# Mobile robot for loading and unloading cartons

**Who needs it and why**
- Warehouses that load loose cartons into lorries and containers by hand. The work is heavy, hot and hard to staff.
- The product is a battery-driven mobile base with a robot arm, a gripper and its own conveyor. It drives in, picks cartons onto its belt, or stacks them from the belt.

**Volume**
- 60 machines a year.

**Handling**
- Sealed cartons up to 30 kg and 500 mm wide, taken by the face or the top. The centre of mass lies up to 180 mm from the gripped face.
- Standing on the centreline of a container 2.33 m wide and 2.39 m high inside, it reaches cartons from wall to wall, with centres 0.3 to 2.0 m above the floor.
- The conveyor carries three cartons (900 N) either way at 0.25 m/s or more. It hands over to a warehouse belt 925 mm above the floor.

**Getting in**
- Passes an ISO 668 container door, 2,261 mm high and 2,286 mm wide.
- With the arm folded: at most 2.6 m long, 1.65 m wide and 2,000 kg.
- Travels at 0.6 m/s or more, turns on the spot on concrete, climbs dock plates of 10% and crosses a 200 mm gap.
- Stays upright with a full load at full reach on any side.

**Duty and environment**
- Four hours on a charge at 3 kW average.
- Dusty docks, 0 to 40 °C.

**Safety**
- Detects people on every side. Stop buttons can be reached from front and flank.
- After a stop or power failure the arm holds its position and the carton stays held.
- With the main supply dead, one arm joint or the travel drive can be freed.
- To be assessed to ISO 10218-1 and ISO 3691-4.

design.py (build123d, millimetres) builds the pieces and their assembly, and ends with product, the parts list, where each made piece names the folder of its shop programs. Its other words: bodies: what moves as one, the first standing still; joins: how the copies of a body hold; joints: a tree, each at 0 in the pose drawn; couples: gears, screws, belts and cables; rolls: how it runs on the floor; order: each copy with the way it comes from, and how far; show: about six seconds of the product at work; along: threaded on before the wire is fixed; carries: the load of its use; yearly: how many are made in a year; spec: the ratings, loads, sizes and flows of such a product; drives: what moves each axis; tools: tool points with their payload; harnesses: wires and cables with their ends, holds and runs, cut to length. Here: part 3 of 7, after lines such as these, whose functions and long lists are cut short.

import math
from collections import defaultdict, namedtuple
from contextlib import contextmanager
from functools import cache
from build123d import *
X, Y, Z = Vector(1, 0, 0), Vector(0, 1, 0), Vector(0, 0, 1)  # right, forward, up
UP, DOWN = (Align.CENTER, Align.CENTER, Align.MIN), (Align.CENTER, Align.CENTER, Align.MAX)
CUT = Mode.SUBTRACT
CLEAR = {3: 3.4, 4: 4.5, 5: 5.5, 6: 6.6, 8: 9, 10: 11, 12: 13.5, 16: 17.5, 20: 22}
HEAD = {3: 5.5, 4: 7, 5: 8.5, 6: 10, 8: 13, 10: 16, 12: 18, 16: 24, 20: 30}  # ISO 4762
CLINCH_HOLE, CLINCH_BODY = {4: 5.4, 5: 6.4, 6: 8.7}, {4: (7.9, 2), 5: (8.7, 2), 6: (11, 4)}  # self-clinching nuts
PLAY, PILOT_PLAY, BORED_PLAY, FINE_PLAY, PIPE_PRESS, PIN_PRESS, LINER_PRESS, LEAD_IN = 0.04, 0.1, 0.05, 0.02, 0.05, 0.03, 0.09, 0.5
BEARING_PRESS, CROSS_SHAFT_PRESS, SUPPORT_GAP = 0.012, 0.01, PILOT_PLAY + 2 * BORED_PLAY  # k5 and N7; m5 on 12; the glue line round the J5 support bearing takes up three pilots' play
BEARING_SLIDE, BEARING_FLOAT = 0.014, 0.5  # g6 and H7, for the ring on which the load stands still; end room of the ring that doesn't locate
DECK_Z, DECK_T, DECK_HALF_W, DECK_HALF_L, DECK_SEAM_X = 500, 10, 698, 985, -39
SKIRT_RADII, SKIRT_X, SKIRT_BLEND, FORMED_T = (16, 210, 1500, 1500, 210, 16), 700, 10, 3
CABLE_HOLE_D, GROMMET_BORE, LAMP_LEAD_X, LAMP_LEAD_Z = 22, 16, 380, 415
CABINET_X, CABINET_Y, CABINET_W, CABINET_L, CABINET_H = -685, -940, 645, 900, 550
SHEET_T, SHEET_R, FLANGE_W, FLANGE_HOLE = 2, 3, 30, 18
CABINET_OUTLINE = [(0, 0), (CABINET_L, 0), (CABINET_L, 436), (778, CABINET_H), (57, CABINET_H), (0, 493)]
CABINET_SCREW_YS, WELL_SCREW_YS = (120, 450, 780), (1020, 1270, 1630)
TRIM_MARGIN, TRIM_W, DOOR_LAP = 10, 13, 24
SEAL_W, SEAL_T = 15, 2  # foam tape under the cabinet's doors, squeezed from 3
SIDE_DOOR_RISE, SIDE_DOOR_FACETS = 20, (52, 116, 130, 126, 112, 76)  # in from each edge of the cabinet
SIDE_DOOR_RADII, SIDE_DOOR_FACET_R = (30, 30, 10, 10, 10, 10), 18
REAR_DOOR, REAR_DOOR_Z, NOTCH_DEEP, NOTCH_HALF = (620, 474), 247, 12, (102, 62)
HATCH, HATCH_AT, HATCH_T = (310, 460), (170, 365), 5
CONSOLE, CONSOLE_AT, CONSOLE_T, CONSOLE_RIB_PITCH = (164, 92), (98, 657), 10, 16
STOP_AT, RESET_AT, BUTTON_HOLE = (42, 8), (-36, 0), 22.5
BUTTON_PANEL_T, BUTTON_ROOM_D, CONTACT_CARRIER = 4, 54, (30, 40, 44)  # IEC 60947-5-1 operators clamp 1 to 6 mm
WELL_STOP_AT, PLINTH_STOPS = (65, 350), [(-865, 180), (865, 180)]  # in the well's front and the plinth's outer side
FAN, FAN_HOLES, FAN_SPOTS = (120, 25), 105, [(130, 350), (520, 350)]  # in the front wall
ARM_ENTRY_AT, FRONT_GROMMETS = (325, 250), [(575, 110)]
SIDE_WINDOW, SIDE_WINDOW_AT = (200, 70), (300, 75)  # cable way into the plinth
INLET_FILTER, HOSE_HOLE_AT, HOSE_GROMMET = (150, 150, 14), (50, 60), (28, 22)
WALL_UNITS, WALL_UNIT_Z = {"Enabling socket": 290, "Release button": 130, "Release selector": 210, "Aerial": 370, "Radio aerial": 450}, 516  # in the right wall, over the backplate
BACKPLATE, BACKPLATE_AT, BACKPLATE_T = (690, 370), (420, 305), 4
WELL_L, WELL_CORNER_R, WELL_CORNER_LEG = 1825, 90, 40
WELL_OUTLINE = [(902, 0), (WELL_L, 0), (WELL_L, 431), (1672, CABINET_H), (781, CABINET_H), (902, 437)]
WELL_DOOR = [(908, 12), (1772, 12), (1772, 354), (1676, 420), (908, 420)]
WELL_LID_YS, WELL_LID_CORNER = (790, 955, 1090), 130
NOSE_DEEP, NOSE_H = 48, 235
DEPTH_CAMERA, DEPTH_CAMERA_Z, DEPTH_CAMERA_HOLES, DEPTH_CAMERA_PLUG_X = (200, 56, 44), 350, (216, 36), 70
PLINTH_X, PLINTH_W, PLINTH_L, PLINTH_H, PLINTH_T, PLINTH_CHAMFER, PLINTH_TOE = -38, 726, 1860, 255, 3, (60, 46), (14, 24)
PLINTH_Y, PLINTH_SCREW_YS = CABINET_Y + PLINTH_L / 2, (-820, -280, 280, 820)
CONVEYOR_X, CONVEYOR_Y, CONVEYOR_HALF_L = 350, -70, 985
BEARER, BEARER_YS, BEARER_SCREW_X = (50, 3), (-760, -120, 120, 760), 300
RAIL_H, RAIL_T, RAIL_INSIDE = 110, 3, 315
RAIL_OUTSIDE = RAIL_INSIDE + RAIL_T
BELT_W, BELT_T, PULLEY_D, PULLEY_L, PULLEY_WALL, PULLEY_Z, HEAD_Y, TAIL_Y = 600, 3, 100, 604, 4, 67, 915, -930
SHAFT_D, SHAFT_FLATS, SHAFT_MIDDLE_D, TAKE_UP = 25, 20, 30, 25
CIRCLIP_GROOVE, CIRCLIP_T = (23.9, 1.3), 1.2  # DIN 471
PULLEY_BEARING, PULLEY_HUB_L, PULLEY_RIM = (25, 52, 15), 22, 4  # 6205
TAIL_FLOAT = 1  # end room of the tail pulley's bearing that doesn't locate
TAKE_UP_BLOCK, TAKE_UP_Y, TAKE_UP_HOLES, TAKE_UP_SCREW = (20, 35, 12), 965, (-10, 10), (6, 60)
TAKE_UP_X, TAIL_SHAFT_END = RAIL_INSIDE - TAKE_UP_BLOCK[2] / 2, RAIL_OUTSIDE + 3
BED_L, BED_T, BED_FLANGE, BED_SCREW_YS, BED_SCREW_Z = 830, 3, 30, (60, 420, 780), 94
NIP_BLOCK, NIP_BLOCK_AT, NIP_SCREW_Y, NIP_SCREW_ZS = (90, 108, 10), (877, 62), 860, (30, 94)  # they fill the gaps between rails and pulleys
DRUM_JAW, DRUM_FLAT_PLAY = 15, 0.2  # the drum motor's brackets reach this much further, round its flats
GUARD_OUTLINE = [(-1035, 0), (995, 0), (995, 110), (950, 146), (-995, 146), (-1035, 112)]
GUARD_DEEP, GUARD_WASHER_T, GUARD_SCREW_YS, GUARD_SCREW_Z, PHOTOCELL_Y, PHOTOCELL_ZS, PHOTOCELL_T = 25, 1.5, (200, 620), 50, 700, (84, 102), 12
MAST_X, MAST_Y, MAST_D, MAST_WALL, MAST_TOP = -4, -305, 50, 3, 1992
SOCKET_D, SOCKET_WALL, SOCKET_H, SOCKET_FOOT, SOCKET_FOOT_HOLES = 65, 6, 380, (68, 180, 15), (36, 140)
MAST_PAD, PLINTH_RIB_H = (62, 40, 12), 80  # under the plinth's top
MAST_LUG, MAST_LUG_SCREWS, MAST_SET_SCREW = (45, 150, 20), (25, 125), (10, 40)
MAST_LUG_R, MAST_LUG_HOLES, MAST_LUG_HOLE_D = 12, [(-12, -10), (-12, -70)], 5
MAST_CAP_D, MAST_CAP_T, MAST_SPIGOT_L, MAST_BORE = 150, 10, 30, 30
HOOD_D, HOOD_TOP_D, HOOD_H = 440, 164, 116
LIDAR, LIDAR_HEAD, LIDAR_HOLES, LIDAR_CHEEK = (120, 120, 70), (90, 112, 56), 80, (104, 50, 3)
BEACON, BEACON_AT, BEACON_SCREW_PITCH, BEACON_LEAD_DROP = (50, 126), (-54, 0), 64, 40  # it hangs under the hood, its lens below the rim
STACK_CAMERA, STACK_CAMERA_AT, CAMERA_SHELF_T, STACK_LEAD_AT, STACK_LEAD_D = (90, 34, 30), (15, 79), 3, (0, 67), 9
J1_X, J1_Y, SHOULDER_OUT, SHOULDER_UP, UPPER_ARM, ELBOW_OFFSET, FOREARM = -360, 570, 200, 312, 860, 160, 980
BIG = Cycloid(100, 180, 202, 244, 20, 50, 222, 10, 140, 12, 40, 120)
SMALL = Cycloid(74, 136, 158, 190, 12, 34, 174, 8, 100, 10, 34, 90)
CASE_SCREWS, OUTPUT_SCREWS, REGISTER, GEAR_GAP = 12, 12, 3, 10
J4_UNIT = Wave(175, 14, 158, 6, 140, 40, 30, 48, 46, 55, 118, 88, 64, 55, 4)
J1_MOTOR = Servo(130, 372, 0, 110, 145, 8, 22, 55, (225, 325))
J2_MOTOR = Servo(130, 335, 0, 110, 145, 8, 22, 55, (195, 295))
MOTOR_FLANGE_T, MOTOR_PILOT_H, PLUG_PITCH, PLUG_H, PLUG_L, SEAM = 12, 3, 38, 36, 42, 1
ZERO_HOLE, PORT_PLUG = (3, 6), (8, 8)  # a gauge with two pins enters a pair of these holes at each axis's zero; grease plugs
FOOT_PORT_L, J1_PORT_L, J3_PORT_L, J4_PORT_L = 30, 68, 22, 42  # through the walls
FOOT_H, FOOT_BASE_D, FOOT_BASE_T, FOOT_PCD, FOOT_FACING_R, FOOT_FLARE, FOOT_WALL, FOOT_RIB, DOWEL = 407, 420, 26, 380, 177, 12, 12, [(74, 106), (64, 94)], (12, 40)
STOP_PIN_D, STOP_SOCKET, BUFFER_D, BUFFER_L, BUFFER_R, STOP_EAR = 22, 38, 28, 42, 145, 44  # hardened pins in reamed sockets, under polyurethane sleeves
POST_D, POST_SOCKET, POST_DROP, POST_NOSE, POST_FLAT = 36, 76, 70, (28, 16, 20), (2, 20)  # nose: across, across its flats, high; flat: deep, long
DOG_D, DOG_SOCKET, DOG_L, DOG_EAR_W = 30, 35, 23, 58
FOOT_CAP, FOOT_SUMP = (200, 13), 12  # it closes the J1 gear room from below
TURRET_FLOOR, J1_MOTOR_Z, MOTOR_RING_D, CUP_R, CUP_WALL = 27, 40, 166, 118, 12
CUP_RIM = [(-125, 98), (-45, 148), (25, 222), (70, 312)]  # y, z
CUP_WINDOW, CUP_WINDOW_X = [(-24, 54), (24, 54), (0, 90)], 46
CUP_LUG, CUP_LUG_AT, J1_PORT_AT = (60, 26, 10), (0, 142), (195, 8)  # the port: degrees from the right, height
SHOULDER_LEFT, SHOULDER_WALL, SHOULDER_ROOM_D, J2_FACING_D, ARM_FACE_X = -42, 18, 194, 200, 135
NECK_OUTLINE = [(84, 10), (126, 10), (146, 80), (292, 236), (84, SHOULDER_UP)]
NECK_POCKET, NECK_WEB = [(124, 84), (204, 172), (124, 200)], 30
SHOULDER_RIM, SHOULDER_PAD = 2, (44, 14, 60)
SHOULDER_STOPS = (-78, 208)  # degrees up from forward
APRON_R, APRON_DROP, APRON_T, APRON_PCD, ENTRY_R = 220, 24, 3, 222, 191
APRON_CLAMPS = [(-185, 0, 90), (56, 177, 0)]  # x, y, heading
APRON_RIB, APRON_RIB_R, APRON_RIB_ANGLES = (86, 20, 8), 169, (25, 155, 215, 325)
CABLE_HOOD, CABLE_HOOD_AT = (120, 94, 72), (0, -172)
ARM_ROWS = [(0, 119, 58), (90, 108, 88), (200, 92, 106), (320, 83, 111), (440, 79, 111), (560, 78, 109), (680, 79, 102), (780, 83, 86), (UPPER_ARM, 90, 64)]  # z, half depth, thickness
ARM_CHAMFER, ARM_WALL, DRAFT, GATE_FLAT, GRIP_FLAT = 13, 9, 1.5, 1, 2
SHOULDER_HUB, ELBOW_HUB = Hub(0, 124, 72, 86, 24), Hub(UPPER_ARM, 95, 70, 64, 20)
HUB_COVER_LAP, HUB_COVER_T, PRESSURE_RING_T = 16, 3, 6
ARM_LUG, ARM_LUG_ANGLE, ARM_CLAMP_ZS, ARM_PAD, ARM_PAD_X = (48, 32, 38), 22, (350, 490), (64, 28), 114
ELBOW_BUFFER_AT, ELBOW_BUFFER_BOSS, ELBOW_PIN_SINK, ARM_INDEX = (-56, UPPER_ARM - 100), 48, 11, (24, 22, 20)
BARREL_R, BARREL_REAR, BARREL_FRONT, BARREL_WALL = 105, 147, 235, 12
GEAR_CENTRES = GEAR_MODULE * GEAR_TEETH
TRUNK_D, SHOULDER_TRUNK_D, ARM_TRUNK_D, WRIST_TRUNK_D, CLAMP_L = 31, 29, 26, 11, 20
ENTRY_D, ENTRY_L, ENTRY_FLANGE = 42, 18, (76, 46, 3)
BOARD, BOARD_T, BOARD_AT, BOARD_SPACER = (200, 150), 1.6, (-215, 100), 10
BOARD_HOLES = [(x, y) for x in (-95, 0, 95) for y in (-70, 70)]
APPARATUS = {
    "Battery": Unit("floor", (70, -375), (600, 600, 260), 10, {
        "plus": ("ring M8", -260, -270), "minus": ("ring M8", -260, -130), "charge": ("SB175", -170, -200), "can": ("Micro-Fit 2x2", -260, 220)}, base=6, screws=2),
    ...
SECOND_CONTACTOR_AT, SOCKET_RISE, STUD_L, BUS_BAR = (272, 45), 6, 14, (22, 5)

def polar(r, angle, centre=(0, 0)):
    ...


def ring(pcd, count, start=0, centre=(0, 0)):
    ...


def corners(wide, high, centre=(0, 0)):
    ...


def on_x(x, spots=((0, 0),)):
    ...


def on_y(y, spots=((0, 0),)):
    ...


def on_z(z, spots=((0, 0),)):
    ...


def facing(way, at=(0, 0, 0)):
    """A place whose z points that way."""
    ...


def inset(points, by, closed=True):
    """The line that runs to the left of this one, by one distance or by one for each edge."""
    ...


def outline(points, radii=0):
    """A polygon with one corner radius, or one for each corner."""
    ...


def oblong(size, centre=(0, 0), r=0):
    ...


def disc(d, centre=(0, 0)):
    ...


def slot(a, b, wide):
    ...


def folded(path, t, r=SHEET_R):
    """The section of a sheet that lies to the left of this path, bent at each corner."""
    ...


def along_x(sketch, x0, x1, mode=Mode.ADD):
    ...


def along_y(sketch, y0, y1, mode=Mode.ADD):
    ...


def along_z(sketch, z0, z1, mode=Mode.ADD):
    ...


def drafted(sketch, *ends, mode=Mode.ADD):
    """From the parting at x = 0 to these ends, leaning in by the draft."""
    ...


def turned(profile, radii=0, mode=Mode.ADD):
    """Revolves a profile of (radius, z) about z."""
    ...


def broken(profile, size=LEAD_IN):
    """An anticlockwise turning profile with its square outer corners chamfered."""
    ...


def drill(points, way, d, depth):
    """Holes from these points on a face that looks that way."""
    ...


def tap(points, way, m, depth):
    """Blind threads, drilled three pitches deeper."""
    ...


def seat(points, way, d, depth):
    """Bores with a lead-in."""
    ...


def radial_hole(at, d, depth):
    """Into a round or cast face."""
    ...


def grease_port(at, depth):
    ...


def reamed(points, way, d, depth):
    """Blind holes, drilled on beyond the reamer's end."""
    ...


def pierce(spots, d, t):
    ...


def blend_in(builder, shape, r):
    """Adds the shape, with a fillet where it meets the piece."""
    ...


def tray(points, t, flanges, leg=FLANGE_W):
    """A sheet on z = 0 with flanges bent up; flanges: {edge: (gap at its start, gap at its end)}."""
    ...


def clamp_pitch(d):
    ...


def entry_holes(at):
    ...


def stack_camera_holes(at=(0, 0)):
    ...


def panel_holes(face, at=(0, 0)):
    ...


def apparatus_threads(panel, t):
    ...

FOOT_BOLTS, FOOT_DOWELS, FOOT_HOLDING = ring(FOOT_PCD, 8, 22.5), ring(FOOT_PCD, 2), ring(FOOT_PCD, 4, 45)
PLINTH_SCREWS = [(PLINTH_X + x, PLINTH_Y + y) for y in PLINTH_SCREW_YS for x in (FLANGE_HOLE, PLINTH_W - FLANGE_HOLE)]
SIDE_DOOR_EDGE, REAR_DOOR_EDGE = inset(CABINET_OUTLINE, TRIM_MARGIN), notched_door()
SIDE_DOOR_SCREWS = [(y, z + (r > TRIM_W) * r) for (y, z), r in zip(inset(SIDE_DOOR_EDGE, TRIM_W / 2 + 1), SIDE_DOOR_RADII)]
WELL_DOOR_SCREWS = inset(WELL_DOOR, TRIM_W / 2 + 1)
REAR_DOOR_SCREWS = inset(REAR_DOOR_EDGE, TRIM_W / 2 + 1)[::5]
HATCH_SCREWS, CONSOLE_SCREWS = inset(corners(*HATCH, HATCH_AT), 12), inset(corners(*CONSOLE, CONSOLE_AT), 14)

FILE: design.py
CONSOLE_BUTTONS = [(CONSOLE_AT[0] + x, CONSOLE_AT[1] + y) for x, y in (STOP_AT, RESET_AT)]
BACKPLATE_SCREWS = inset(corners(*BACKPLATE, BACKPLATE_AT), 12)
FAN_SCREWS = [spot for at in FAN_SPOTS for spot in corners(FAN_HOLES, FAN_HOLES, at)]
FILTER_SCREWS = [spot for at in FAN_SPOTS for spot in panel_holes(INLET_FILTER[:2], at)]
WELL_CORNER = [tuple(Vector(*WELL_OUTLINE[3]) + (Vector(*to) - Vector(*WELL_OUTLINE[3])).normalized() * WELL_CORNER_LEG)[:2] for to in WELL_OUTLINE[2:5:2]]
WELL_CORNER.insert(1, WELL_OUTLINE[3])


def cabinet_side():
    tray(CABINET_OUTLINE, SHEET_T, {0: (10, 10)})
    drill([(y, 0, FLANGE_HOLE) for y in CABINET_SCREW_YS], -Y, CLEAR[8], SHEET_T)


@cache
def make_cabinet_left_side():
    with BuildPart() as side:
        cabinet_side()
        along_z(outline(inset(SIDE_DOOR_EDGE, DOOR_LAP), 10), 0, SHEET_T, CUT)
        pierce(SIDE_DOOR_SCREWS, CLINCH_HOLE[4], SHEET_T)
    return side.part


@cache
def make_cabinet_right_side():
    with BuildPart() as side:
        cabinet_side()
        along_z(oblong(SIDE_WINDOW, SIDE_WINDOW_AT, 20), 0, SHEET_T, CUT)
        pierce([HOSE_HOLE_AT], HOSE_GROMMET[0], SHEET_T)
        pierce([(y, WALL_UNIT_Z) for y in WALL_UNITS.values()], BUTTON_HOLE, SHEET_T)
        mirror(about=Plane.XY, mode=Mode.REPLACE)
    return side.part


@cache
def make_cabinet_shell():
    with BuildPart() as shell:
        along_x(folded(CABINET_OUTLINE[1:] + CABINET_OUTLINE[:1], SHEET_T), SHEET_T, CABINET_W - SHEET_T)
        along_y(outline(inset(REAR_DOOR_EDGE[::5], DOOR_LAP + NOTCH_DEEP), 10), 0, SHEET_T, CUT)
        drill(on_y(0, REAR_DOOR_SCREWS), -Y, CLINCH_HOLE[4], SHEET_T)
        along_z(outline(inset(corners(*HATCH, HATCH_AT), DOOR_LAP), 10), CABINET_H - SHEET_T, CABINET_H, CUT)
        drill(on_z(CABINET_H, HATCH_SCREWS + CONSOLE_SCREWS), Z, CLINCH_HOLE[4], SHEET_T)
        drill(on_z(CABINET_H, CONSOLE_BUTTONS), Z, BUTTON_ROOM_D, SHEET_T)
        drill(on_y(CABINET_L, FAN_SPOTS), Y, FAN[0] - 4, SHEET_T)  # the fans' inlets
        drill(on_y(CABINET_L, FAN_SCREWS + FILTER_SCREWS + entry_holes(ARM_ENTRY_AT)), Y, CLINCH_HOLE[4], SHEET_T)
        drill(on_y(CABINET_L, [ARM_ENTRY_AT]), Y, ENTRY_D + 0.5, SHEET_T)
        drill(on_y(CABINET_L, FRONT_GROMMETS), Y, CABLE_HOLE_D, SHEET_T)
    return shell.part


def side_door_sections(wall):
    """The raised middle of the side door: its foot and its top."""
    foot = TRIM_MARGIN + TRIM_W + 4
    shifts = [wall * math.tan(math.atan2(SIDE_DOOR_RISE, facet - foot) / 2) for facet in SIDE_DOOR_FACETS]
    levels = ((0, [foot] * len(shifts)), (SIDE_DOOR_RISE, SIDE_DOOR_FACETS))
    return [Plane.XY.offset(z + FORMED_T - wall) * outline(inset(CABINET_OUTLINE, [a + b for a, b in zip(by, shifts)]), [SIDE_DOOR_FACET_R] * 2 + [0] * 4) for z, by in levels]


@cache
def make_side_door():
    with BuildPart() as door:
        along_z(outline(SIDE_DOOR_EDGE, SIDE_DOOR_RADII), 0, FORMED_T)
        loft(side_door_sections(0), ruled=True)
        loft(side_door_sections(FORMED_T), ruled=True, mode=CUT)
        pierce(SIDE_DOOR_SCREWS, CLEAR[4], FORMED_T)
        mirror(about=Plane.YZ, mode=Mode.REPLACE)  # it faces left
    return door.part


def flat_door(edge, screws, r, frame=False, inner_r=None):
    with BuildPart() as door:
        along_z(outline(edge, r), 0, SHEET_T)
        if frame:
            along_z(outline(inset(edge, TRIM_W), inner_r or r), 0, SHEET_T, CUT)
        pierce(screws, CLEAR[4], SHEET_T)
    return door.part


def door_seal(edge, screws, radii, margin=0.5):
    with BuildPart() as seal:
        for by, mode in ((margin, Mode.ADD), (margin + SEAL_W, CUT)):
            along_z(outline(inset(edge, by), [max(r - by, 2) for r in radii]), 0, SEAL_T, mode)
        pierce(screws, CLEAR[4], SEAL_T)
    return seal.part


def make_side_door_trim():
    return flat_door(SIDE_DOOR_EDGE, SIDE_DOOR_SCREWS, SIDE_DOOR_RADII, frame=True, inner_r=[r - TRIM_W * (r > TRIM_W) for r in SIDE_DOOR_RADII])


def make_rear_door():
    return flat_door(REAR_DOOR_EDGE, REAR_DOOR_SCREWS, 4)


def make_rear_door_trim():
    return flat_door(REAR_DOOR_EDGE, REAR_DOOR_SCREWS, 4, frame=True)


def make_well_door():
    return flat_door(WELL_DOOR, WELL_DOOR_SCREWS, 6)


def make_well_door_trim():
    return flat_door(WELL_DOOR, WELL_DOOR_SCREWS, 6, frame=True)


@cache
def make_top_hatch():
    with BuildPart() as hatch:
        along_z(oblong(HATCH, HATCH_AT, 14), 0, HATCH_T)
        pierce(HATCH_SCREWS, CLEAR[4], HATCH_T)
    return hatch.part


@cache
def make_console():
    with BuildPart() as console:
        with BuildSketch(), Locations(CONSOLE_AT):
            RectangleRounded(*CONSOLE, 3)
            with GridLocations(CONSOLE_RIB_PITCH, CONSOLE[1], 9, 2), Locations(Rot(Z=90)):
                SlotOverall(14, 8, mode=CUT)
            with GridLocations(CONSOLE[0], CONSOLE_RIB_PITCH, 2, 4):
                SlotOverall(14, 8, mode=CUT)
        extrude(amount=CONSOLE_T)
        pierce(CONSOLE_BUTTONS, BUTTON_HOLE, CONSOLE_T)
        drill(on_z(0, CONSOLE_BUTTONS), -Z, BUTTON_ROOM_D, CONSOLE_T - BUTTON_PANEL_T)
        pierce(CONSOLE_SCREWS, CLEAR[4], CONSOLE_T)
    return console.part


@cache
def make_backplate():
    with BuildPart() as plate:
        along_z(oblong(BACKPLATE, r=6), 0, BACKPLATE_T)
        pierce(inset(corners(*BACKPLATE), 12), CLEAR[5], BACKPLATE_T)
        pierce([(BOARD_AT[0] + x, BOARD_AT[1] + y) for x, y in BOARD_HOLES], 3, BACKPLATE_T)
        apparatus_threads("backplate", BACKPLATE_T)
    return plate.part


def stud_at(unit, name, at=None):
    """Its place on the backplate."""
    return tuple(a + b for a, b in zip(at or APPARATUS[unit].at, APPARATUS[unit].sockets[name][1:]))


BUS_STUDS = [[stud_at("Fuse box", "to contactor"), stud_at("Contactor", "in", SECOND_CONTACTOR_AT)], [stud_at("Fuse box", "from contactor"), stud_at("Contactor", "out")]]
LINK_STUDS = [stud_at("Contactor", "in"), stud_at("Contactor", "out", SECOND_CONTACTOR_AT), stud_at("Fuse box", "precharge")]


@cache
def make_bus_bar():
    holes = [(0, 0), (0, math.dist(*BUS_STUDS[0]))]
    with BuildPart() as bar:
        along_z(slot(*holes, BUS_BAR[0]), 0, BUS_BAR[1])
        pierce(holes, CLEAR[8], BUS_BAR[1])
    return bar.part


@cache
def make_link_bar():
    """It joins the two contactors; its leg feeds the precharge resistor in the fuse box."""
    first, second, resistor = LINK_STUDS
    with BuildPart() as bar:
        along_z(slot(first, second, BUS_BAR[0]), 0, BUS_BAR[1])
        along_z(slot((resistor[0], first[1] - 1), resistor, BUS_BAR[0]), 0, BUS_BAR[1])
        pierce(LINK_STUDS, CLEAR[8], BUS_BAR[1])
    return bar.part


@cache
def make_interface_board():
    with BuildPart() as board:
        along_z(oblong(BOARD), 0, BOARD_T)
        pierce(BOARD_HOLES, 3.2, BOARD_T)
    return board.part


def well_side():
    tray(WELL_OUTLINE, SHEET_T, {0: (10, 10), 2: (4, WELL_CORNER_LEG + 0.5), 3: (WELL_CORNER_LEG + 0.5, 4)})
    along_z(outline(WELL_CORNER + inset(WELL_CORNER, FLANGE_W, False)[::-1], [0, WELL_CORNER_R, 0, 0, 0, 0]), 0, SHEET_T)
    drill([(y, 0, FLANGE_HOLE) for y in WELL_SCREW_YS], -Y, CLEAR[8], SHEET_T)


@cache
def make_well_left_side():
    with BuildPart() as side:
        well_side()
        along_z(outline(inset(WELL_DOOR, DOOR_LAP), 10), 0, SHEET_T, CUT)
        pierce(WELL_DOOR_SCREWS, CLINCH_HOLE[4], SHEET_T)
    return side.part


@cache
def make_well_right_side():
    with BuildPart() as side:
        well_side()
        mirror(about=Plane.XY, mode=Mode.REPLACE)
    return side.part

@cache
def make_well_corner():
    """It carries the side's flange round the top corner."""
    with BuildPart() as strip:
        along_z(folded(WELL_CORNER, SHEET_T, WELL_CORNER_R - SHEET_T), 0, FLANGE_W - SHEET_T)
    return strip.part


@cache
def make_well_lid():
    (rear, middle, front), half = WELL_LID_YS, CABINET_W / 2 - SHEET_T - SHEET_R - 1
    right = [(half, rear), (half, front), (half - FLANGE_HOLE, front), (half - WELL_LID_CORNER, middle)]
    with BuildPart() as lid:
        along_z(outline(right + [(-x, y) for x, y in right[::-1]], [0, 0, 0, 40, 40, 0, 0, 0]), 0, SHEET_T)
    return lid.part


@cache
def make_well_front():
    """The front wall steps out at its foot."""
    nose, top = WELL_L + NOSE_DEEP, WELL_OUTLINE[2][1] - 8
    with BuildPart() as front:
        along_x(folded([(nose, 0), (nose, NOSE_H), (WELL_L, NOSE_H), (WELL_L, top)], SHEET_T), SHEET_T, CABINET_W - SHEET_T)
        drill(on_y(WELL_L, corners(*DEPTH_CAMERA_HOLES, (CABINET_W / 2, DEPTH_CAMERA_Z))), Y, CLINCH_HOLE[4], SHEET_T)
        drill([(CABINET_W / 2 + DEPTH_CAMERA_PLUG_X, WELL_L, DEPTH_CAMERA_Z)], Y, CABLE_HOLE_D, SHEET_T)
        drill(on_y(WELL_L, [WELL_STOP_AT]), Y, BUTTON_HOLE, SHEET_T)
    return front.part


@cache
def make_nose_cheek():
    with BuildPart() as cheek:
        along_z(oblong((NOSE_DEEP, NOSE_H), (NOSE_DEEP / 2, NOSE_H / 2), [0, 0, SHEET_R + SHEET_T, 0]), 0, SHEET_T)
    return cheek.part


# ======== Plinth and conveyor ========
PLINTH_END = [(PLINTH_L / 2 - PLINTH_TOE[0], 0), (PLINTH_L / 2, PLINTH_TOE[1]), (PLINTH_L / 2, PLINTH_H - PLINTH_CHAMFER[1]), (PLINTH_L / 2 - PLINTH_CHAMFER[0], PLINTH_H)]
PLINTH_OUTLINE = [(-PLINTH_END[0][0], 0), *PLINTH_END, *[(-y, z) for y, z in PLINTH_END[:0:-1]]]
BEARER_SCREWS = [(side * BEARER_SCREW_X, y) for side in (-1, 1) for y in BEARER_YS]
GUARD_SCREWS = [(end * y, GUARD_SCREW_Z) for end in (-1, 1) for y in GUARD_SCREW_YS]
NIP_SCREWS = [(NIP_SCREW_Y, z) for z in NIP_SCREW_ZS]
GUARD_LEAD_YS, GUARD_LEAD_X, PLINTH_LEAD_X = (-PHOTOCELL_Y, PHOTOCELL_Y, HEAD_Y - 85), 10, RAIL_OUTSIDE + 2
PLINTH_LEADS = [(PLINTH_LEAD_X, y) for y in GUARD_LEAD_YS]
PLINTH_DOOR_Z, PLINTH_DOOR_LAP, PLINTH_SLOTS = 136, 18, 22
PLINTH_DOOR, PLINTH_VENTS = corners(1600, 214, (0, PLINTH_DOOR_Z)), ring(860, 2, 0, (0, PLINTH_DOOR_Z))  # the pump passes it and is cooled through it
PLINTH_DOOR_SCREWS = [(y * share, z) for y, z in inset(PLINTH_DOOR, TRIM_W / 2 + 1) for share in (1, 1 / 3)]


@cache
def make_plinth_shell():
    def top(spots, x, y):
        return [(x + u - PLINTH_X, y + v - PLINTH_Y, PLINTH_H) for u, v in spots]

    with BuildPart() as shell:
        along_x(folded(PLINTH_OUTLINE[1:] + PLINTH_OUTLINE[:1], PLINTH_T), PLINTH_T, PLINTH_W - PLINTH_T)
        drill(top(BEARER_SCREWS, CONVEYOR_X, CONVEYOR_Y), Z, CLINCH_HOLE[6], PLINTH_T)
        drill(top(corners(*SOCKET_FOOT_HOLES), MAST_X, MAST_Y), Z, 10, PLINTH_T)
        drill(top(PLINTH_LEADS, CONVEYOR_X, CONVEYOR_Y), Z, CABLE_HOLE_D, PLINTH_T)
        drill(top([(0, 0)], MAST_X, MAST_Y), Z, MAST_BORE + 6, PLINTH_T)
        drill(top(PLINTH_SCREWS, 0, 0), Z, 16, PLINTH_T)  # the driver's way to the deck screws
    return shell.part


@cache
def make_plinth_side():
    with BuildPart() as side:
        along_z(outline(PLINTH_OUTLINE, [0, 0] + [SHEET_R + PLINTH_T] * 6), 0, PLINTH_T)
        along_z(oblong((SIDE_WINDOW[0] + 20, SIDE_WINDOW[1] + 20), (SIDE_WINDOW_AT[0] - PLINTH_L / 2, SIDE_WINDOW_AT[1]), 20), 0, PLINTH_T, CUT)
        pierce([(HOSE_HOLE_AT[0] - PLINTH_L / 2, HOSE_HOLE_AT[1])], HOSE_GROMMET[0] + 12, PLINTH_T)
    return side.part


@cache
def make_plinth_outer_side():
    with BuildPart() as side:
        along_z(outline(PLINTH_OUTLINE, [0, 0] + [SHEET_R + PLINTH_T] * 6), 0, PLINTH_T)
        along_z(outline(inset(PLINTH_DOOR, PLINTH_DOOR_LAP), 10), 0, PLINTH_T, CUT)
        pierce(PLINTH_DOOR_SCREWS, CLINCH_HOLE[4], PLINTH_T)
        pierce(PLINTH_STOPS, BUTTON_HOLE, PLINTH_T)
    return side.part


@cache
def make_plinth_rib():
    with BuildPart() as rib:
        along_z(oblong((PLINTH_W - 2 * PLINTH_T, PLINTH_RIB_H), (PLINTH_W / 2, -PLINTH_RIB_H / 2)), 0, PLINTH_T)
    return rib.part


@cache
def make_mast_pad():
    with BuildPart() as pad:
        Box(*MAST_PAD, align=UP)
        pierce(ring(SOCKET_FOOT_HOLES[0], 2), 8, MAST_PAD[2])
    return pad.part


def make_plinth_door():
    with BuildPart() as door:
        add(flat_door(PLINTH_DOOR, PLINTH_DOOR_SCREWS, 6))
        with BuildSketch():
            with Locations(*PLINTH_VENTS), GridLocations(16, 0, PLINTH_SLOTS, 1):
                SlotOverall(150, 8, rotation=90)
        extrude(amount=SHEET_T, mode=CUT)
    return door.part


@cache
def make_plinth_angle():
    half = PLINTH_SCREW_YS[-1] + FLANGE_W
    with BuildPart() as angle:
        along_y(outline([(0, 0), (FLANGE_W, 0), (FLANGE_W, PLINTH_T), (PLINTH_T, PLINTH_T), (PLINTH_T, FLANGE_W), (0, FLANGE_W)]), -half, half)
        pierce([(FLANGE_HOLE - PLINTH_T, y) for y in PLINTH_SCREW_YS], CLEAR[8], PLINTH_T)
    return angle.part


@cache
def make_bearer():
    size, wall = BEARER
    with BuildPart() as bearer:
        along_x(oblong((size, size), (0, -size / 2), 2 * wall), -RAIL_OUTSIDE, RAIL_OUTSIDE)
        along_x(oblong((size - 2 * wall, size - 2 * wall), (0, -size / 2), wall), -RAIL_OUTSIDE, RAIL_OUTSIDE, CUT)
        drill([(side * BEARER_SCREW_X, 0, 0) for side in (-1, 1)], Z, CLEAR[6], size)
    return bearer.part


@cache
def make_rail():  # in halves that fit the press brake
    """Half of a side rail: x runs from the conveyor's middle, the flange points inward."""
    inner = HEAD_Y - SHAFT_D / 2
    with BuildPart() as rail:
        tray([(0.5, 0), (CONVEYOR_HALF_L, 0), (CONVEYOR_HALF_L, RAIL_H), (0.5, RAIL_H)], RAIL_T, {0: (0, 0)})
        along_z(oblong((TAKE_UP + SHAFT_D, SHAFT_FLATS + 0.4), (inner + (TAKE_UP + SHAFT_D) / 2, PULLEY_Z), 2), 0, RAIL_T, CUT)  # one slot serves head and tail
        along_z(oblong((12, 2 * (RAIL_H - PULLEY_Z)), (-TAIL_Y, RAIL_H)), 0, RAIL_T, CUT)
        pierce([(y, BED_SCREW_Z) for y in BED_SCREW_YS] + [(TAKE_UP_Y, PULLEY_Z + v) for v in TAKE_UP_HOLES] + NIP_SCREWS, CLEAR[5], RAIL_T)
        pierce([(y, GUARD_SCREW_Z) for y in GUARD_SCREW_YS], CLINCH_HOLE[5], RAIL_T)
        pierce([(PHOTOCELL_Y, z) for z in PHOTOCELL_ZS], 3, RAIL_T)
        drill([(y, 0, RAIL_OUTSIDE - BEARER_SCREW_X) for y in BEARER_YS if y > 0], -Y, CLEAR[6], RAIL_T)
    return rail.part


@cache
def make_mirrored_rail():
    with BuildPart() as rail:
        mirror(make_rail(), about=Plane.YZ)
    return rail.part


@cache
def make_slider_bed():
    top = PULLEY_Z + PULLEY_D / 2
    with BuildPart() as bed:
        along_y(folded([(RAIL_INSIDE, top - BED_FLANGE), (RAIL_INSIDE, top), (-RAIL_INSIDE, top), (-RAIL_INSIDE, top - BED_FLANGE)], BED_T), 1, 1 + BED_L)
        for side in (-1, 1):
            drill([(side * RAIL_INSIDE, y, BED_SCREW_Z) for y in BED_SCREW_YS], X * side, CLEAR[5], BED_T)
            drill([(side * RAIL_INSIDE, PHOTOCELL_Y, PHOTOCELL_ZS[1])], X * side, CLEAR[5], BED_T)
        drill(on_z(top, [(x, y) for x, y in BEARER_SCREWS if y > 0]), Z, 12, BED_T)  # the driver's way to the bearers' screws
    return bed.part


@cache
def make_nip_block():
    """It leaves 5 mm beside the belt where this runs on to a pulley, and is notched for the shaft."""
    with BuildPart() as block:
        along_z(oblong(NIP_BLOCK, NIP_BLOCK_AT, 3), 0, NIP_BLOCK[2])
        along_z(slot((HEAD_Y, PULLEY_Z), (TAKE_UP_Y, PULLEY_Z), SHAFT_D + 2), 0, NIP_BLOCK[2], CUT)
        pierce(NIP_SCREWS, 5, NIP_BLOCK[2])
    return block.part


@cache
def make_drum_bracket():
    """Its jaws take the drum motor's torque by the shaft's flats, and it fills the nip beside the drum."""
    (long, high, thick), (y, z) = NIP_BLOCK, NIP_BLOCK_AT
    with BuildPart() as bracket:
        along_z(oblong((long + DRUM_JAW, high), (y + DRUM_JAW / 2, z), 3), 0, thick)
        along_z(oblong((2 * SHAFT_D, SHAFT_FLATS + DRUM_FLAT_PLAY), (HEAD_Y + SHAFT_D / 2, PULLEY_Z), 3), 0, thick, CUT)
        pierce(NIP_SCREWS, 5, thick)
    return bracket.part


@cache
def make_take_up_block():
    with BuildPart() as block:
        Box(*TAKE_UP_BLOCK, align=UP)
        pierce([(0, v) for v in TAKE_UP_HOLES], 5, TAKE_UP_BLOCK[2])
        drill([(TAKE_UP_BLOCK[0] / 2, 0, TAKE_UP_BLOCK[2] / 2)], X, CLEAR[6], TAKE_UP_BLOCK[0])
    return block.part


@cache
def tube(d, wall, length):
    with BuildPart() as pipe:
        along_z(disc(d), 0, length)
        pierce([(0, 0)], d - 2 * wall, length)
    return pipe.part


def make_pulley_tube():
    return tube(PULLEY_D, PULLEY_WALL, PULLEY_L - 2 * PULLEY_RIM)


@cache
def make_pulley_hub():
    outer, wide = PULLEY_BEARING[1] - BEARING_PRESS, PULLEY_BEARING[2]
    plug = PULLEY_D / 2 - PULLEY_WALL - 0.15
    with BuildPart() as hub:
        turned(broken([(outer / 2, 0), (PULLEY_D / 2 - 1, 0), (PULLEY_D / 2 - 1, PULLEY_RIM), (plug, PULLEY_RIM), (plug, PULLEY_HUB_L), (outer / 2 - 3, PULLEY_HUB_L), (outer / 2 - 3, wide), (outer / 2, wide)]))
    return hub.part


@cache
def make_tail_shaft():
    """Shoulder and circlip locate one bearing; the other stands clear of its shoulder, and takes up the welded pulley's length."""
    end, shoulder, journal = TAIL_SHAFT_END, PULLEY_L / 2 - PULLEY_BEARING[2], (SHAFT_D - BEARING_SLIDE) / 2
    lower, upper = ([(SHAFT_MIDDLE_D / 2, z), (journal, z), (journal, end), (0, end)] for z in (shoulder, shoulder - TAIL_FLOAT))
    with BuildPart() as shaft:
        turned(broken([(r, -z) for r, z in lower[::-1]] + upper))
        for side in (-1, 1):
            for flat in (-1, 1):
                along_z(oblong((SHAFT_D, SHAFT_D), (0, flat * (SHAFT_D + SHAFT_FLATS) / 2)), side * RAIL_INSIDE, side * end, CUT)
            along_z(disc(SHAFT_MIDDLE_D) - disc(CIRCLIP_GROOVE[0]), side * PULLEY_L / 2, side * (PULLEY_L / 2 + CIRCLIP_GROOVE[1]), CUT)
            drill([(journal, 0, side * TAKE_UP_X)], X, 6, 2 * journal)  # the take-up screw draws it back
    return shaft.part


def guard_sections(wall):
    steps = inset([(0, 0), (1, GUARD_DEEP - 4), (5, GUARD_DEEP), (20, GUARD_DEEP)], -wall, False)[:-1]
    return [Plane.XY.offset(max(z, 0)) * outline(inset(GUARD_OUTLINE, by), 14 - by) for by, z in steps]


@cache
def make_belt_guard():
    with BuildPart() as guard:
        loft(guard_sections(0), ruled=True)
        loft(guard_sections(FORMED_T), ruled=True, mode=CUT)
        drill(on_z(GUARD_DEEP, GUARD_SCREWS), Z, CLEAR[6], FORMED_T)
        drill([(y, 0, GUARD_LEAD_X) for y in GUARD_LEAD_YS], -Y, 14, 2 * FORMED_T)
    return guard.part


# ======== Mast ========
MAST_FOOT_Z = DECK_Z + PLINTH_H + SOCKET_FOOT[2]
MAST_L = MAST_TOP - MAST_FOOT_Z
CAMERA_SCREWS, CAMERA_LEAD_DROP = [(58, -22), (58, 22)], 70
BEACON_SCREWS = ring(BEACON_SCREW_PITCH, 2, 90, BEACON_AT)


@cache
def make_mast_foot():
    with BuildPart() as foot:
        along_z(oblong(SOCKET_FOOT, r=6), 0, SOCKET_FOOT[2])
        pierce(corners(*SOCKET_FOOT_HOLES), CLEAR[8], SOCKET_FOOT[2])
        pierce([(0, 0)], MAST_BORE + 6, SOCKET_FOOT[2])
    return foot.part


@cache
def make_mast_socket():
    with BuildPart() as socket:
        add(tube(SOCKET_D, SOCKET_WALL, SOCKET_H))
        drill([(0, -SOCKET_D / 2, SOCKET_H - z) for z in MAST_LUG_SCREWS], -Y, CLEAR[MAST_SET_SCREW[0]], 2 * SOCKET_WALL)
    return socket.part


@cache
def make_mast_lug():
    out, high, thick = MAST_LUG
    with BuildPart() as lug:
        along_x(oblong((out, high), (-out / 2, -high / 2), [MAST_LUG_R, 0, 0, MAST_LUG_R]), -thick / 2, thick / 2)
        drill(on_x(thick / 2, MAST_LUG_HOLES), X, MAST_LUG_HOLE_D, thick)
        drill([(0, -out, -z) for z in MAST_LUG_SCREWS], -Y, MAST_SET_SCREW[0], out)
    return lug.part


@cache
def make_mast():
    with BuildPart() as mast:
        add(tube(MAST_D, MAST_WALL, MAST_L))
        for side in (-1, 1):
            drill([(0, side * MAST_D / 2, MAST_L - MAST_SPIGOT_L / 2)], Y * side, CLEAR[5], 2 * MAST_WALL)
        for way in (X, -Y):  # for the cameras' leads and the beacon's
            drill([way * MAST_D / 2 + Z * (MAST_L - CAMERA_LEAD_DROP)], way, 18, 3 * MAST_WALL)
    return mast.part


@cache
def make_mast_cap():
    spigot = MAST_D / 2 - MAST_WALL - 0.15
    with BuildPart() as cap:
        turned(broken([(MAST_BORE / 2, -MAST_SPIGOT_L), (spigot, -MAST_SPIGOT_L), (spigot, 0), (MAST_CAP_D / 2, 0), (MAST_CAP_D / 2, MAST_CAP_T), (MAST_BORE / 2, MAST_CAP_T)]))
        pierce(corners(LIDAR_HOLES, LIDAR_HOLES), CLEAR[5], MAST_CAP_T)
        pierce(CAMERA_SCREWS + BEACON_SCREWS, 4, MAST_CAP_T)
        pierce([STACK_LEAD_AT], STACK_LEAD_D, MAST_CAP_T)
        for side in (-1, 1):
            drill([(0, side * spigot, -MAST_SPIGOT_L / 2)], Y * side, 5, 10)
    return cap.part


HOOD_PROFILE = [(MAST_BORE / 2, 0), (HOOD_TOP_D / 2, 0), (HOOD_D / 2, HOOD_H)]  # inside, mouth up as it is spun
APRON_PROFILE = [(BIG.case_d / 2 + 2, 0), (APRON_R - 6, 0), (APRON_R, APRON_DROP)]
SPUN_R = 6


@cache
def make_hood():
    with BuildPart() as hood:
        revolve(Plane.XZ * folded(HOOD_PROFILE[::-1], SHEET_T, SPUN_R), Axis.Z)
        drill(on_z(0, corners(LIDAR_HOLES, LIDAR_HOLES)), Z, CLEAR[5], SHEET_T)
        drill(on_z(0, [STACK_LEAD_AT]), Z, STACK_LEAD_D, SHEET_T)
    return hood.part


@cache
def make_camera_shelf():
    """It lies under the lidar and carries the stack camera in front of it."""
    with BuildPart() as shelf:
        along_z(oblong(LIDAR, r=8), 0, CAMERA_SHELF_T)
        along_z(oblong((STACK_CAMERA[0] + 26, STACK_CAMERA[1] + 24), (STACK_CAMERA_AT[0], STACK_CAMERA_AT[1] - 12), 4), 0, CAMERA_SHELF_T)
        pierce([(0, 0)], MAST_BORE, CAMERA_SHELF_T)
        pierce([STACK_LEAD_AT], STACK_LEAD_D, CAMERA_SHELF_T)
        pierce(corners(LIDAR_HOLES, LIDAR_HOLES), CLEAR[5], CAMERA_SHELF_T)
        pierce(stack_camera_holes(STACK_CAMERA_AT), 4, CAMERA_SHELF_T)
    return shelf.part


# ======== Foot and turret ========
def case_holes(reducer, centre=(0, 0)):
    return ring(reducer.pcd, CASE_SCREWS, 15, centre)


def output_holes(reducer, centre=(0, 0)):
    return ring(reducer.out_pcd, OUTPUT_SCREWS, 0, centre)


def motor_holes(motor, centre=(0, 0)):
    return ring(motor.pcd, 4, 45, centre)


J2_AT = (SHOULDER_OUT, SHOULDER_UP)
SHOULDER_SEAT, ELBOW_SEAT = ARM_FACE_X - BIG.seat, ARM_FACE_X - SMALL.seat
SHOULDER_BUFFERS = [polar(BUFFER_R, angle, J2_AT) for angle in SHOULDER_STOPS]
GREASE_PORTS = ring(176, 2, 90, J2_AT)
FOOT_PORT = facing(-X, (-BIG.flange_d / 2 - 2, 0, FOOT_H - BIG.seat - FOOT_SUMP / 2))
POST_AT, POST_TOP = (0, BUFFER_R, FOOT_H - POST_DROP), POST_DROP + BUFFER_L
J1_PORT = Rot(Z=J1_PORT_AT[0]) * facing(X, (BIG.flange_d / 2, 0, J1_PORT_AT[1]))
CABLE_HOOD_SCREWS = [(side * (CABLE_HOOD[0] / 2 + 8), CABLE_HOOD_AT[1] + 8) for side in (-1, 1)]


@cache
def make_stop_pin():
    with BuildPart() as pin:
        turned(broken(corners((STOP_PIN_D + PIN_PRESS) / 2, STOP_SOCKET + BUFFER_L, ((STOP_PIN_D + PIN_PRESS) / 4, (BUFFER_L - STOP_SOCKET) / 2)), 1))
        drill(on_z(BUFFER_L), Z, *ZERO_HOLE)
    return pin.part


@cache
def make_stop_post():
    """A screw on the flat of its shank holds it, with its nose square to the dog's way."""
    (nose_d, flats, high), r = POST_NOSE, (POST_D - BORED_PLAY) / 2
    with BuildPart() as post:
        turned(broken([(0, -POST_SOCKET), (r, -POST_SOCKET), (r, POST_TOP - high), (nose_d / 2, POST_TOP - high), (nose_d / 2, POST_TOP), (0, POST_TOP)], 1))
        for side in (-1, 1):
            along_z(oblong((nose_d, nose_d), (side * (nose_d + flats) / 2, 0)), POST_TOP - high, POST_TOP, CUT)
        along_x(oblong((POST_D, POST_FLAT[1]), (0, -POST_SOCKET / 2)), POST_D / 2 - POST_FLAT[0], POST_D, CUT)
        drill(on_z(POST_TOP), Z, *ZERO_HOLE)
    return post.part


def dog_profile(stock=0):
    shank, nose = (DOG_D + PIN_PRESS) / 2 + stock, STOP_PIN_D / 2
    return broken([(0, -DOG_SOCKET), (shank, -DOG_SOCKET), (shank, 0), (nose, 0), (nose, DOG_L), (0, DOG_L)], 1 + stock / 2)


@cache
def make_stop_dog():
    with BuildPart() as dog:
        turned(dog_profile())
    return dog.part


@cache
def foot_outside():
    r = BIG.flange_d / 2
    with BuildPart() as foot:
        turned([(0, 0), (FOOT_BASE_D / 2, 0), (FOOT_BASE_D / 2, FOOT_BASE_T + 2), (r + FOOT_FLARE, FOOT_BASE_T + 6), (r, FOOT_H), (0, FOOT_H)], [0, 0, 2, 12, 0, 0])
        blend_in(foot, loft([Plane.XY.offset(z) * oblong(size, (0, r), 14) for z, size in zip((0, POST_AT[2]), FOOT_RIB)], mode=Mode.PRIVATE), 3)  # carries the stop post
    return foot.part


@cache
def foot_room():
    r, collar = BIG.flange_d / 2 - FOOT_WALL, FOOT_H - BIG.seat - FOOT_SUMP - FOOT_CAP[1] - 4
    with BuildPart() as room:
        turned([(0, 0), (r + FOOT_FLARE, 0), (r + 3, collar - 50), (SHOULDER_ROOM_D / 2, collar), (SHOULDER_ROOM_D / 2, FOOT_H), (0, FOOT_H)], [0, 0, 40, 0, 0, 0])
    return room.part


@cache
def make_foot():
    with BuildPart() as foot:
        add(foot_outside())
        add(foot_room(), mode=CUT)
        seat(on_z(FOOT_H), Z, BIG.case_d, BIG.seat)
        tap(on_z(FOOT_H, case_holes(BIG)), Z, BIG.screw, 24)
        seat(on_z(FOOT_H - BIG.seat), Z, FOOT_CAP[0], FOOT_SUMP + FOOT_CAP[1])
        grease_port(FOOT_PORT, FOOT_PORT_L)
        drill([POST_AT], Z, POST_D, POST_SOCKET)
        drill([(POST_D, BUFFER_R, POST_AT[2] - POST_SOCKET / 2)], X, 8, POST_D)
        turned(corners(FOOT_BASE_D / 2 - FOOT_FACING_R + 2, 8, ((FOOT_BASE_D / 2 + FOOT_FACING_R) / 2 + 1, FOOT_BASE_T + 4)), mode=CUT)
        pierce(FOOT_BOLTS, CLEAR[16], FOOT_BASE_T)
        pierce(FOOT_DOWELS, DOWEL[0], FOOT_BASE_T)
        pierce(FOOT_HOLDING, CLEAR[8], FOOT_BASE_T)  # these hold it on the mill
    return foot.part


@cache
def turret_outside():
    r = BIG.flange_d / 2
    with BuildPart() as turret:
        drafted(outline(NECK_OUTLINE, [0, 0, 60, 0, 0]), SHOULDER_LEFT + 4, SHOULDER_SEAT - 4)
        for side in (-1, 1):
            extrude(Plane.YZ.offset(side * NECK_WEB / 2) * outline(NECK_POCKET, 10), side * SHOULDER_SEAT, taper=-2, mode=CUT)
        drafted(disc(2 * r + 4, J2_AT), SHOULDER_LEFT - SHOULDER_RIM, SHOULDER_SEAT)
        drafted(oblong(SHOULDER_PAD, (SHOULDER_OUT, SHOULDER_UP + r), 4), -NECK_WEB / 2, SHOULDER_PAD[2])
        drafted(slot(J2_AT, SHOULDER_BUFFERS[0], STOP_EAR + 6), -NECK_WEB / 2, SHOULDER_SEAT)
        turned([(0, -REGISTER), (r, -REGISTER), (r, 14), (CUP_R, 24), (CUP_R, SHOULDER_UP), (0, SHOULDER_UP)], [0, 0, 6, 6, 0, 0])
        along_z(oblong((DOG_EAR_W, 2 * STOP_EAR), (0, STOP_EAR / 2 - BUFFER_R), STOP_EAR / 2), -REGISTER, DOG_SOCKET - REGISTER)
        extrude(Plane.YZ.offset(CUP_WALL - CUP_R) * oblong(CUP_LUG, CUP_LUG_AT, 6), -CUP_WALL - CUP_LUG[2], taper=2 * DRAFT)
    return turret.part


@cache
def turret_room():
    """The cup round the J1 motor: its rim sweeps up to the shoulder."""
    top, wide = SHOULDER_UP + 1, CUP_R + 1
    with BuildPart() as room:
        turned([(0, TURRET_FLOOR), (MOTOR_RING_D / 2, TURRET_FLOOR), (MOTOR_RING_D / 2 + 2, TURRET_FLOOR - 2), (CUP_R - CUP_WALL, TURRET_FLOOR - 2), (CUP_R - CUP_WALL, top), (0, top)], [0, 0, 0, 6, 0, 0])
        with BuildSketch(Plane.YZ):
            with BuildLine():
                Spline(*CUP_RIM)
                Polyline(CUP_RIM[-1], (CUP_RIM[-1][0], top), (CUP_RIM[0][0], top), CUP_RIM[0])
            make_face()
        extrude(amount=wide, both=True)
        for side in (-1, 1):
            along_y(outline([(x + side * CUP_WINDOW_X, z) for x, z in CUP_WINDOW], 8), -wide, -60)
            along_x(outline(CUP_WINDOW, 8), side * 90, side * wide)
        along_x(oblong((2 * CUP_R, 2 * top), (NECK_OUTLINE[0][0] + CUP_R, 0)), -CUP_R, CUP_R, CUT)
        along_x(disc(BIG.flange_d + 4, J2_AT), SHOULDER_LEFT - SHOULDER_RIM, SHOULDER_SEAT, CUT)
        along_x(disc(2 * (BUFFER_R + STOP_EAR), J2_AT), SHOULDER_SEAT, wide)
        along_x(slot(J2_AT, SHOULDER_BUFFERS[1], STOP_EAR), SHOULDER_SEAT - STOP_SOCKET, SHOULDER_SEAT, CUT)
    return room.part


@cache
def make_turret():
    with BuildPart() as turret:
        add(turret_outside())
        add(turret_room(), mode=CUT)
        seat(on_z(-REGISTER), -Z, BIG.out_d, REGISTER)
        pierce([(0, 0)], J1_MOTOR.pilot, TURRET_FLOOR)
        pierce(output_holes(BIG), CLEAR[BIG.out_screw], TURRET_FLOOR)
        pierce(motor_holes(J1_MOTOR), J1_MOTOR.screw, TURRET_FLOOR)
        tap(on_z(-REGISTER, ring(APRON_PCD, 6)), -Z, 5, 10)
        seat([(0, -BUFFER_R, -REGISTER)], -Z, DOG_D, DOG_SOCKET)
        seat(on_x(SHOULDER_SEAT, [J2_AT]), X, BIG.case_d, BIG.length - BIG.seat + 4)
        tap(on_x(SHOULDER_SEAT, case_holes(BIG, J2_AT)), X, BIG.screw, 24)
        reamed(on_x(SHOULDER_SEAT, SHOULDER_BUFFERS[:1]), X, STOP_PIN_D, STOP_SOCKET)
        drill(on_x(SHOULDER_SEAT, SHOULDER_BUFFERS[1:]), X, STOP_PIN_D, STOP_SOCKET)
        drill(on_x(SHOULDER_SEAT, [J2_AT]), X, SHOULDER_ROOM_D, SHOULDER_SEAT - SHOULDER_LEFT - SHOULDER_WALL)
        along_x(disc(J2_FACING_D, J2_AT), -CUP_R, SHOULDER_LEFT, CUT)
        seat(on_x(SHOULDER_LEFT, [J2_AT]), -X, J2_MOTOR.pilot, SHOULDER_WALL)
        drill(on_x(SHOULDER_LEFT, motor_holes(J2_MOTOR, J2_AT) + GREASE_PORTS), -X, J2_MOTOR.screw, SHOULDER_WALL)
        grease_port(J1_PORT, J1_PORT_L)
        radial_hole(facing(Y, (SHOULDER_SEAT - 35, SHOULDER_OUT + BIG.flange_d / 2, SHOULDER_UP)), *ZERO_HOLE)
    return turret.part


@cache
def make_j1_motor_ring():
    """It lifts the motor over the heads of the turret's screws."""
    high, register, spigot, bore = J1_MOTOR_Z - TURRET_FLOOR, J1_MOTOR.pilot / 2, (J1_MOTOR.pilot - PILOT_PLAY) / 2, BIG.gear_d / 2 + 5
    floor = high - MOTOR_PILOT_H - 1
    with BuildPart() as flange:
        turned(broken([(bore, -REGISTER), (spigot, -REGISTER), (spigot, 0), (MOTOR_RING_D / 2, 0), (MOTOR_RING_D / 2, high), (register, high), (register, floor), (bore, floor)]))
        pierce(output_holes(BIG), HEAD[BIG.out_screw] + 2, high)
        pierce(motor_holes(J1_MOTOR), CLEAR[J1_MOTOR.screw], high)
    return flange.part


@cache
def make_apron():
    """Mouth up as it is spun; it is fitted turned over about y."""
    def turned_over(spots):
        return [(-x, y, 0) for x, y in spots]

    clamp_spots = [spot for (x, y, heading), d in zip(APRON_CLAMPS, (SHOULDER_TRUNK_D, ARM_TRUNK_D)) for spot in ring(clamp_pitch(d), 2, heading + 90, (x, y))]
    with BuildPart() as apron:
        revolve(Plane.XZ * folded(APRON_PROFILE[::-1], APRON_T, SPUN_R), Axis.Z)
        drill(turned_over(ring(APRON_PCD, 6)), Z, CLEAR[5], APRON_T)
        drill(turned_over([(0, -BUFFER_R)]), Z, STOP_PIN_D + 0.5, APRON_T)
        drill(turned_over([(0, BUFFER_R)]), Z, ZERO_HOLE[0], APRON_T)  # over the hole in the stop post
        drill([(0, -ENTRY_R, APRON_T)], Z, ENTRY_D + 0.5, 2 * APRON_T)
        drill(turned_over(entry_holes((0, -ENTRY_R)) + CABLE_HOOD_SCREWS), Z, CLINCH_HOLE[4], APRON_T)
        drill(turned_over(clamp_spots), Z, CLEAR[5], APRON_T)
    return apron.part


@cache
def make_apron_rib():
    with BuildPart() as rib:
        along_z(oblong(APRON_RIB, r=4), 0, APRON_RIB[2])
    return rib.part


@cache
def make_cable_hood():
    wide, long, high = CABLE_HOOD
    roof = [(-long / 2, 0), (long / 2, 0), (long / 2, high), (-long / 2, high)]
    with BuildPart() as hood:
        along_x(outline(roof, [0, 0, 4, 14]), -wide / 2, wide / 2)
        along_z(slot(*[(x, y - CABLE_HOOD_AT[1]) for x, y in CABLE_HOOD_SCREWS], 16), 0, 4)
        along_x(outline(inset(roof, [-1, -1, 3, 3]), [0, 0, 0, 11]), 3 - wide / 2, wide / 2 - 3, CUT)
        along_x(oblong((long - 14, high - 14), (0, high / 2), 10), -wide / 2, 0, CUT)
        drill([(0, long / 2 - 22, high)], Z, 30, 3)
        pierce([(x, y - CABLE_HOOD_AT[1]) for x, y in CABLE_HOOD_SCREWS], CLEAR[4], 4)
    return hood.part


# ======== Upper arm ========
def arm_sections(wall):
    """Eight-sided sections; front and back lean in from the parting at the left chamfer."""
    sections = []
    for z, half, thick in ARM_ROWS:
        slim = half - thick * math.tan(math.radians(DRAFT))
        back = [(-REGISTER, ARM_CHAMFER - half), (ARM_CHAMFER - REGISTER, -half), (thick - ARM_CHAMFER, -slim), (thick, ARM_CHAMFER - slim)]
        sections.append(Plane.XY.offset(z) * outline(inset(back + [(x, -y) for x, y in back[::-1]], wall)))
    return sections


def arm_lugs(margin=0):
    return [Rot(Z=side * ARM_LUG_ANGLE) * oblong((ARM_LUG[0] + 2 * margin, ARM_LUG[1] + 2 * margin), (0, BUFFER_R + 2), 6 + margin) for side in (-1, 1)]


def hub_cover_screws(hub):
    return ring(2 * hub.recess_r + HUB_COVER_LAP, 4, 45, (0, hub.z))

@cache
def upper_arm_outside():
    slope, parting = math.tan(math.radians(DRAFT)), ARM_CHAMFER - REGISTER
    with BuildPart() as arm:
        loft(arm_sections(0))
        for lug in arm_lugs():
            blend_in(arm, extrude(Plane.YZ * lug, -REGISTER - ARM_LUG[2], taper=DRAFT, mode=Mode.PRIVATE), 3)
        blend_in(arm, extrude(Plane.YZ * oblong(ARM_INDEX, (0, BUFFER_R), 4), -REGISTER - ARM_INDEX[2], taper=DRAFT, mode=Mode.PRIVATE), 2)
        extrude(Plane.YZ.offset(parting + 2) * disc(ELBOW_BUFFER_BOSS, ELBOW_BUFFER_AT), -ARM_CHAMFER - 2, taper=DRAFT)
        for z in ARM_CLAMP_ZS:
            blend_in(arm, along_x(oblong(ARM_PAD, (0, z), 8), ARM_PAD_X - 12, ARM_PAD_X, Mode.PRIVATE), 2)
        for hub in (SHOULDER_HUB, ELBOW_HUB):
            profile = [(0, -REGISTER), (hub.r - ARM_CHAMFER * slope, -REGISTER), (hub.r, parting), (hub.r - hub.high * slope, hub.high), (0, hub.high)]
            add(facing(X, (0, 0, hub.z)) * turned(profile, [0, 0, 0, 12, 0], Mode.PRIVATE))
            for side in (-1, 1):  # flats for the vises
                edge = [(x, side * (r - GRIP_FLAT)) for r, x in profile[1:4]]
                along_z(outline(edge + [(x, side * (hub.r + 1)) for x in (hub.high, -REGISTER)]), hub.z - 25, hub.z + 25, CUT)
    return arm.part


@cache
def upper_arm_room():
    """The cored room: along the beam, through a throat in each hub, and out of the hubs' right faces."""
    with BuildPart() as room:
        loft(arm_sections(ARM_WALL))
        for hub in (SHOULDER_HUB, ELBOW_HUB):
            along_x(disc(2 * hub.r - 6, (0, hub.z)), -REGISTER, ARM_PAD_X, CUT)
        along_x(slot(ELBOW_BUFFER_AT, polar(40, 130, ELBOW_BUFFER_AT), ELBOW_BUFFER_BOSS + 6), -REGISTER, STOP_SOCKET + ELBOW_PIN_SINK + ARM_WALL, CUT)  # boss of the J3 stop pin
        for lug in arm_lugs(12):
            along_x(lug, -REGISTER, 2 * ARM_WALL, CUT)
        along_x(oblong((70, UPPER_ARM), (0, UPPER_ARM / 2)), 30, 56)
        for hub in (SHOULDER_HUB, ELBOW_HUB):
            along_x(disc(2 * hub.recess_r - 6, (0, hub.z)), hub.floor + 3, ARM_PAD_X + 20)
    return room.part


@cache
def make_upper_arm():
    with BuildPart() as arm:
        add(upper_arm_outside())
        add(upper_arm_room(), mode=CUT)
        along_x(oblong((2 * SHOULDER_HUB.r, 2 * GATE_FLAT), (0, -SHOULDER_HUB.r)), -REGISTER, SHOULDER_HUB.high, CUT)  # where the gate was
        for hub, reducer in ((SHOULDER_HUB, BIG), (ELBOW_HUB, SMALL)):
            centre = [(0, hub.z)]
            seat(on_x(-REGISTER, centre), -X, reducer.out_d, REGISTER)
            drill(on_x(ARM_PAD_X, centre), X, 2 * (hub.recess_r + HUB_COVER_LAP + 1), ARM_PAD_X - hub.high + HUB_COVER_T)
            drill(on_x(hub.high, centre), X, 2 * hub.recess_r, hub.high - hub.floor)
            drill(on_x(0, output_holes(reducer, centre[0])), -X, CLEAR[reducer.out_screw], hub.floor)
            tap(on_x(hub.high - HUB_COVER_T, hub_cover_screws(hub)), X, 4, 9)
        radial_hole(facing(Y, (ARM_CHAMFER, SHOULDER_HUB.r - GRIP_FLAT, 0)), *ZERO_HOLE)
        radial_hole(Pos(ARM_CHAMFER, 0, UPPER_ARM + ELBOW_HUB.r), *ZERO_HOLE)
        drill(on_x(ARM_PAD_X, [spot for z in ARM_CLAMP_ZS for spot in ring(clamp_pitch(ARM_TRUNK_D), 2, 0, (0, z))]), X, 5, 18)
        drill(on_x(-REGISTER, [ELBOW_BUFFER_AT]), -X, STOP_PIN_D, STOP_SOCKET + ELBOW_PIN_SINK)
    return arm.part


def pressure_ring(hub, reducer):
    """It spreads the pull of the output's screws over the aluminium."""
    with BuildPart() as plate:
        along_z(disc(2 * hub.recess_r - 4), 0, PRESSURE_RING_T)
        pierce([(0, 0)], 2 * (reducer.out_pcd - hub.recess_r) + 4, PRESSURE_RING_T)
        pierce(output_holes(reducer), CLEAR[reducer.out_screw], PRESSURE_RING_T)
    return plate.part


def make_shoulder_pressure_ring():
    return pressure_ring(SHOULDER_HUB, BIG)


def make_elbow_pressure_ring():
    return pressure_ring(ELBOW_HUB, SMALL)


def hub_cover(hub):
    with BuildPart() as cover:
        along_z(disc(2 * (hub.recess_r + HUB_COVER_LAP)), 0, HUB_COVER_T)
        pierce([(y, z - hub.z) for y, z in hub_cover_screws(hub)], CLEAR[4], HUB_COVER_T)
    return cover.part


def make_shoulder_cover():
    return hub_cover(SHOULDER_HUB)


def make_elbow_cover():
    return hub_cover(ELBOW_HUB)


# ======== Elbow and forearm ========
J4_AT, PINION_AT = (0, ELBOW_OFFSET), (-GEAR_CENTRES, ELBOW_OFFSET)
GEAR_FACE_Y = BARREL_FRONT - J4_UNIT.in_z
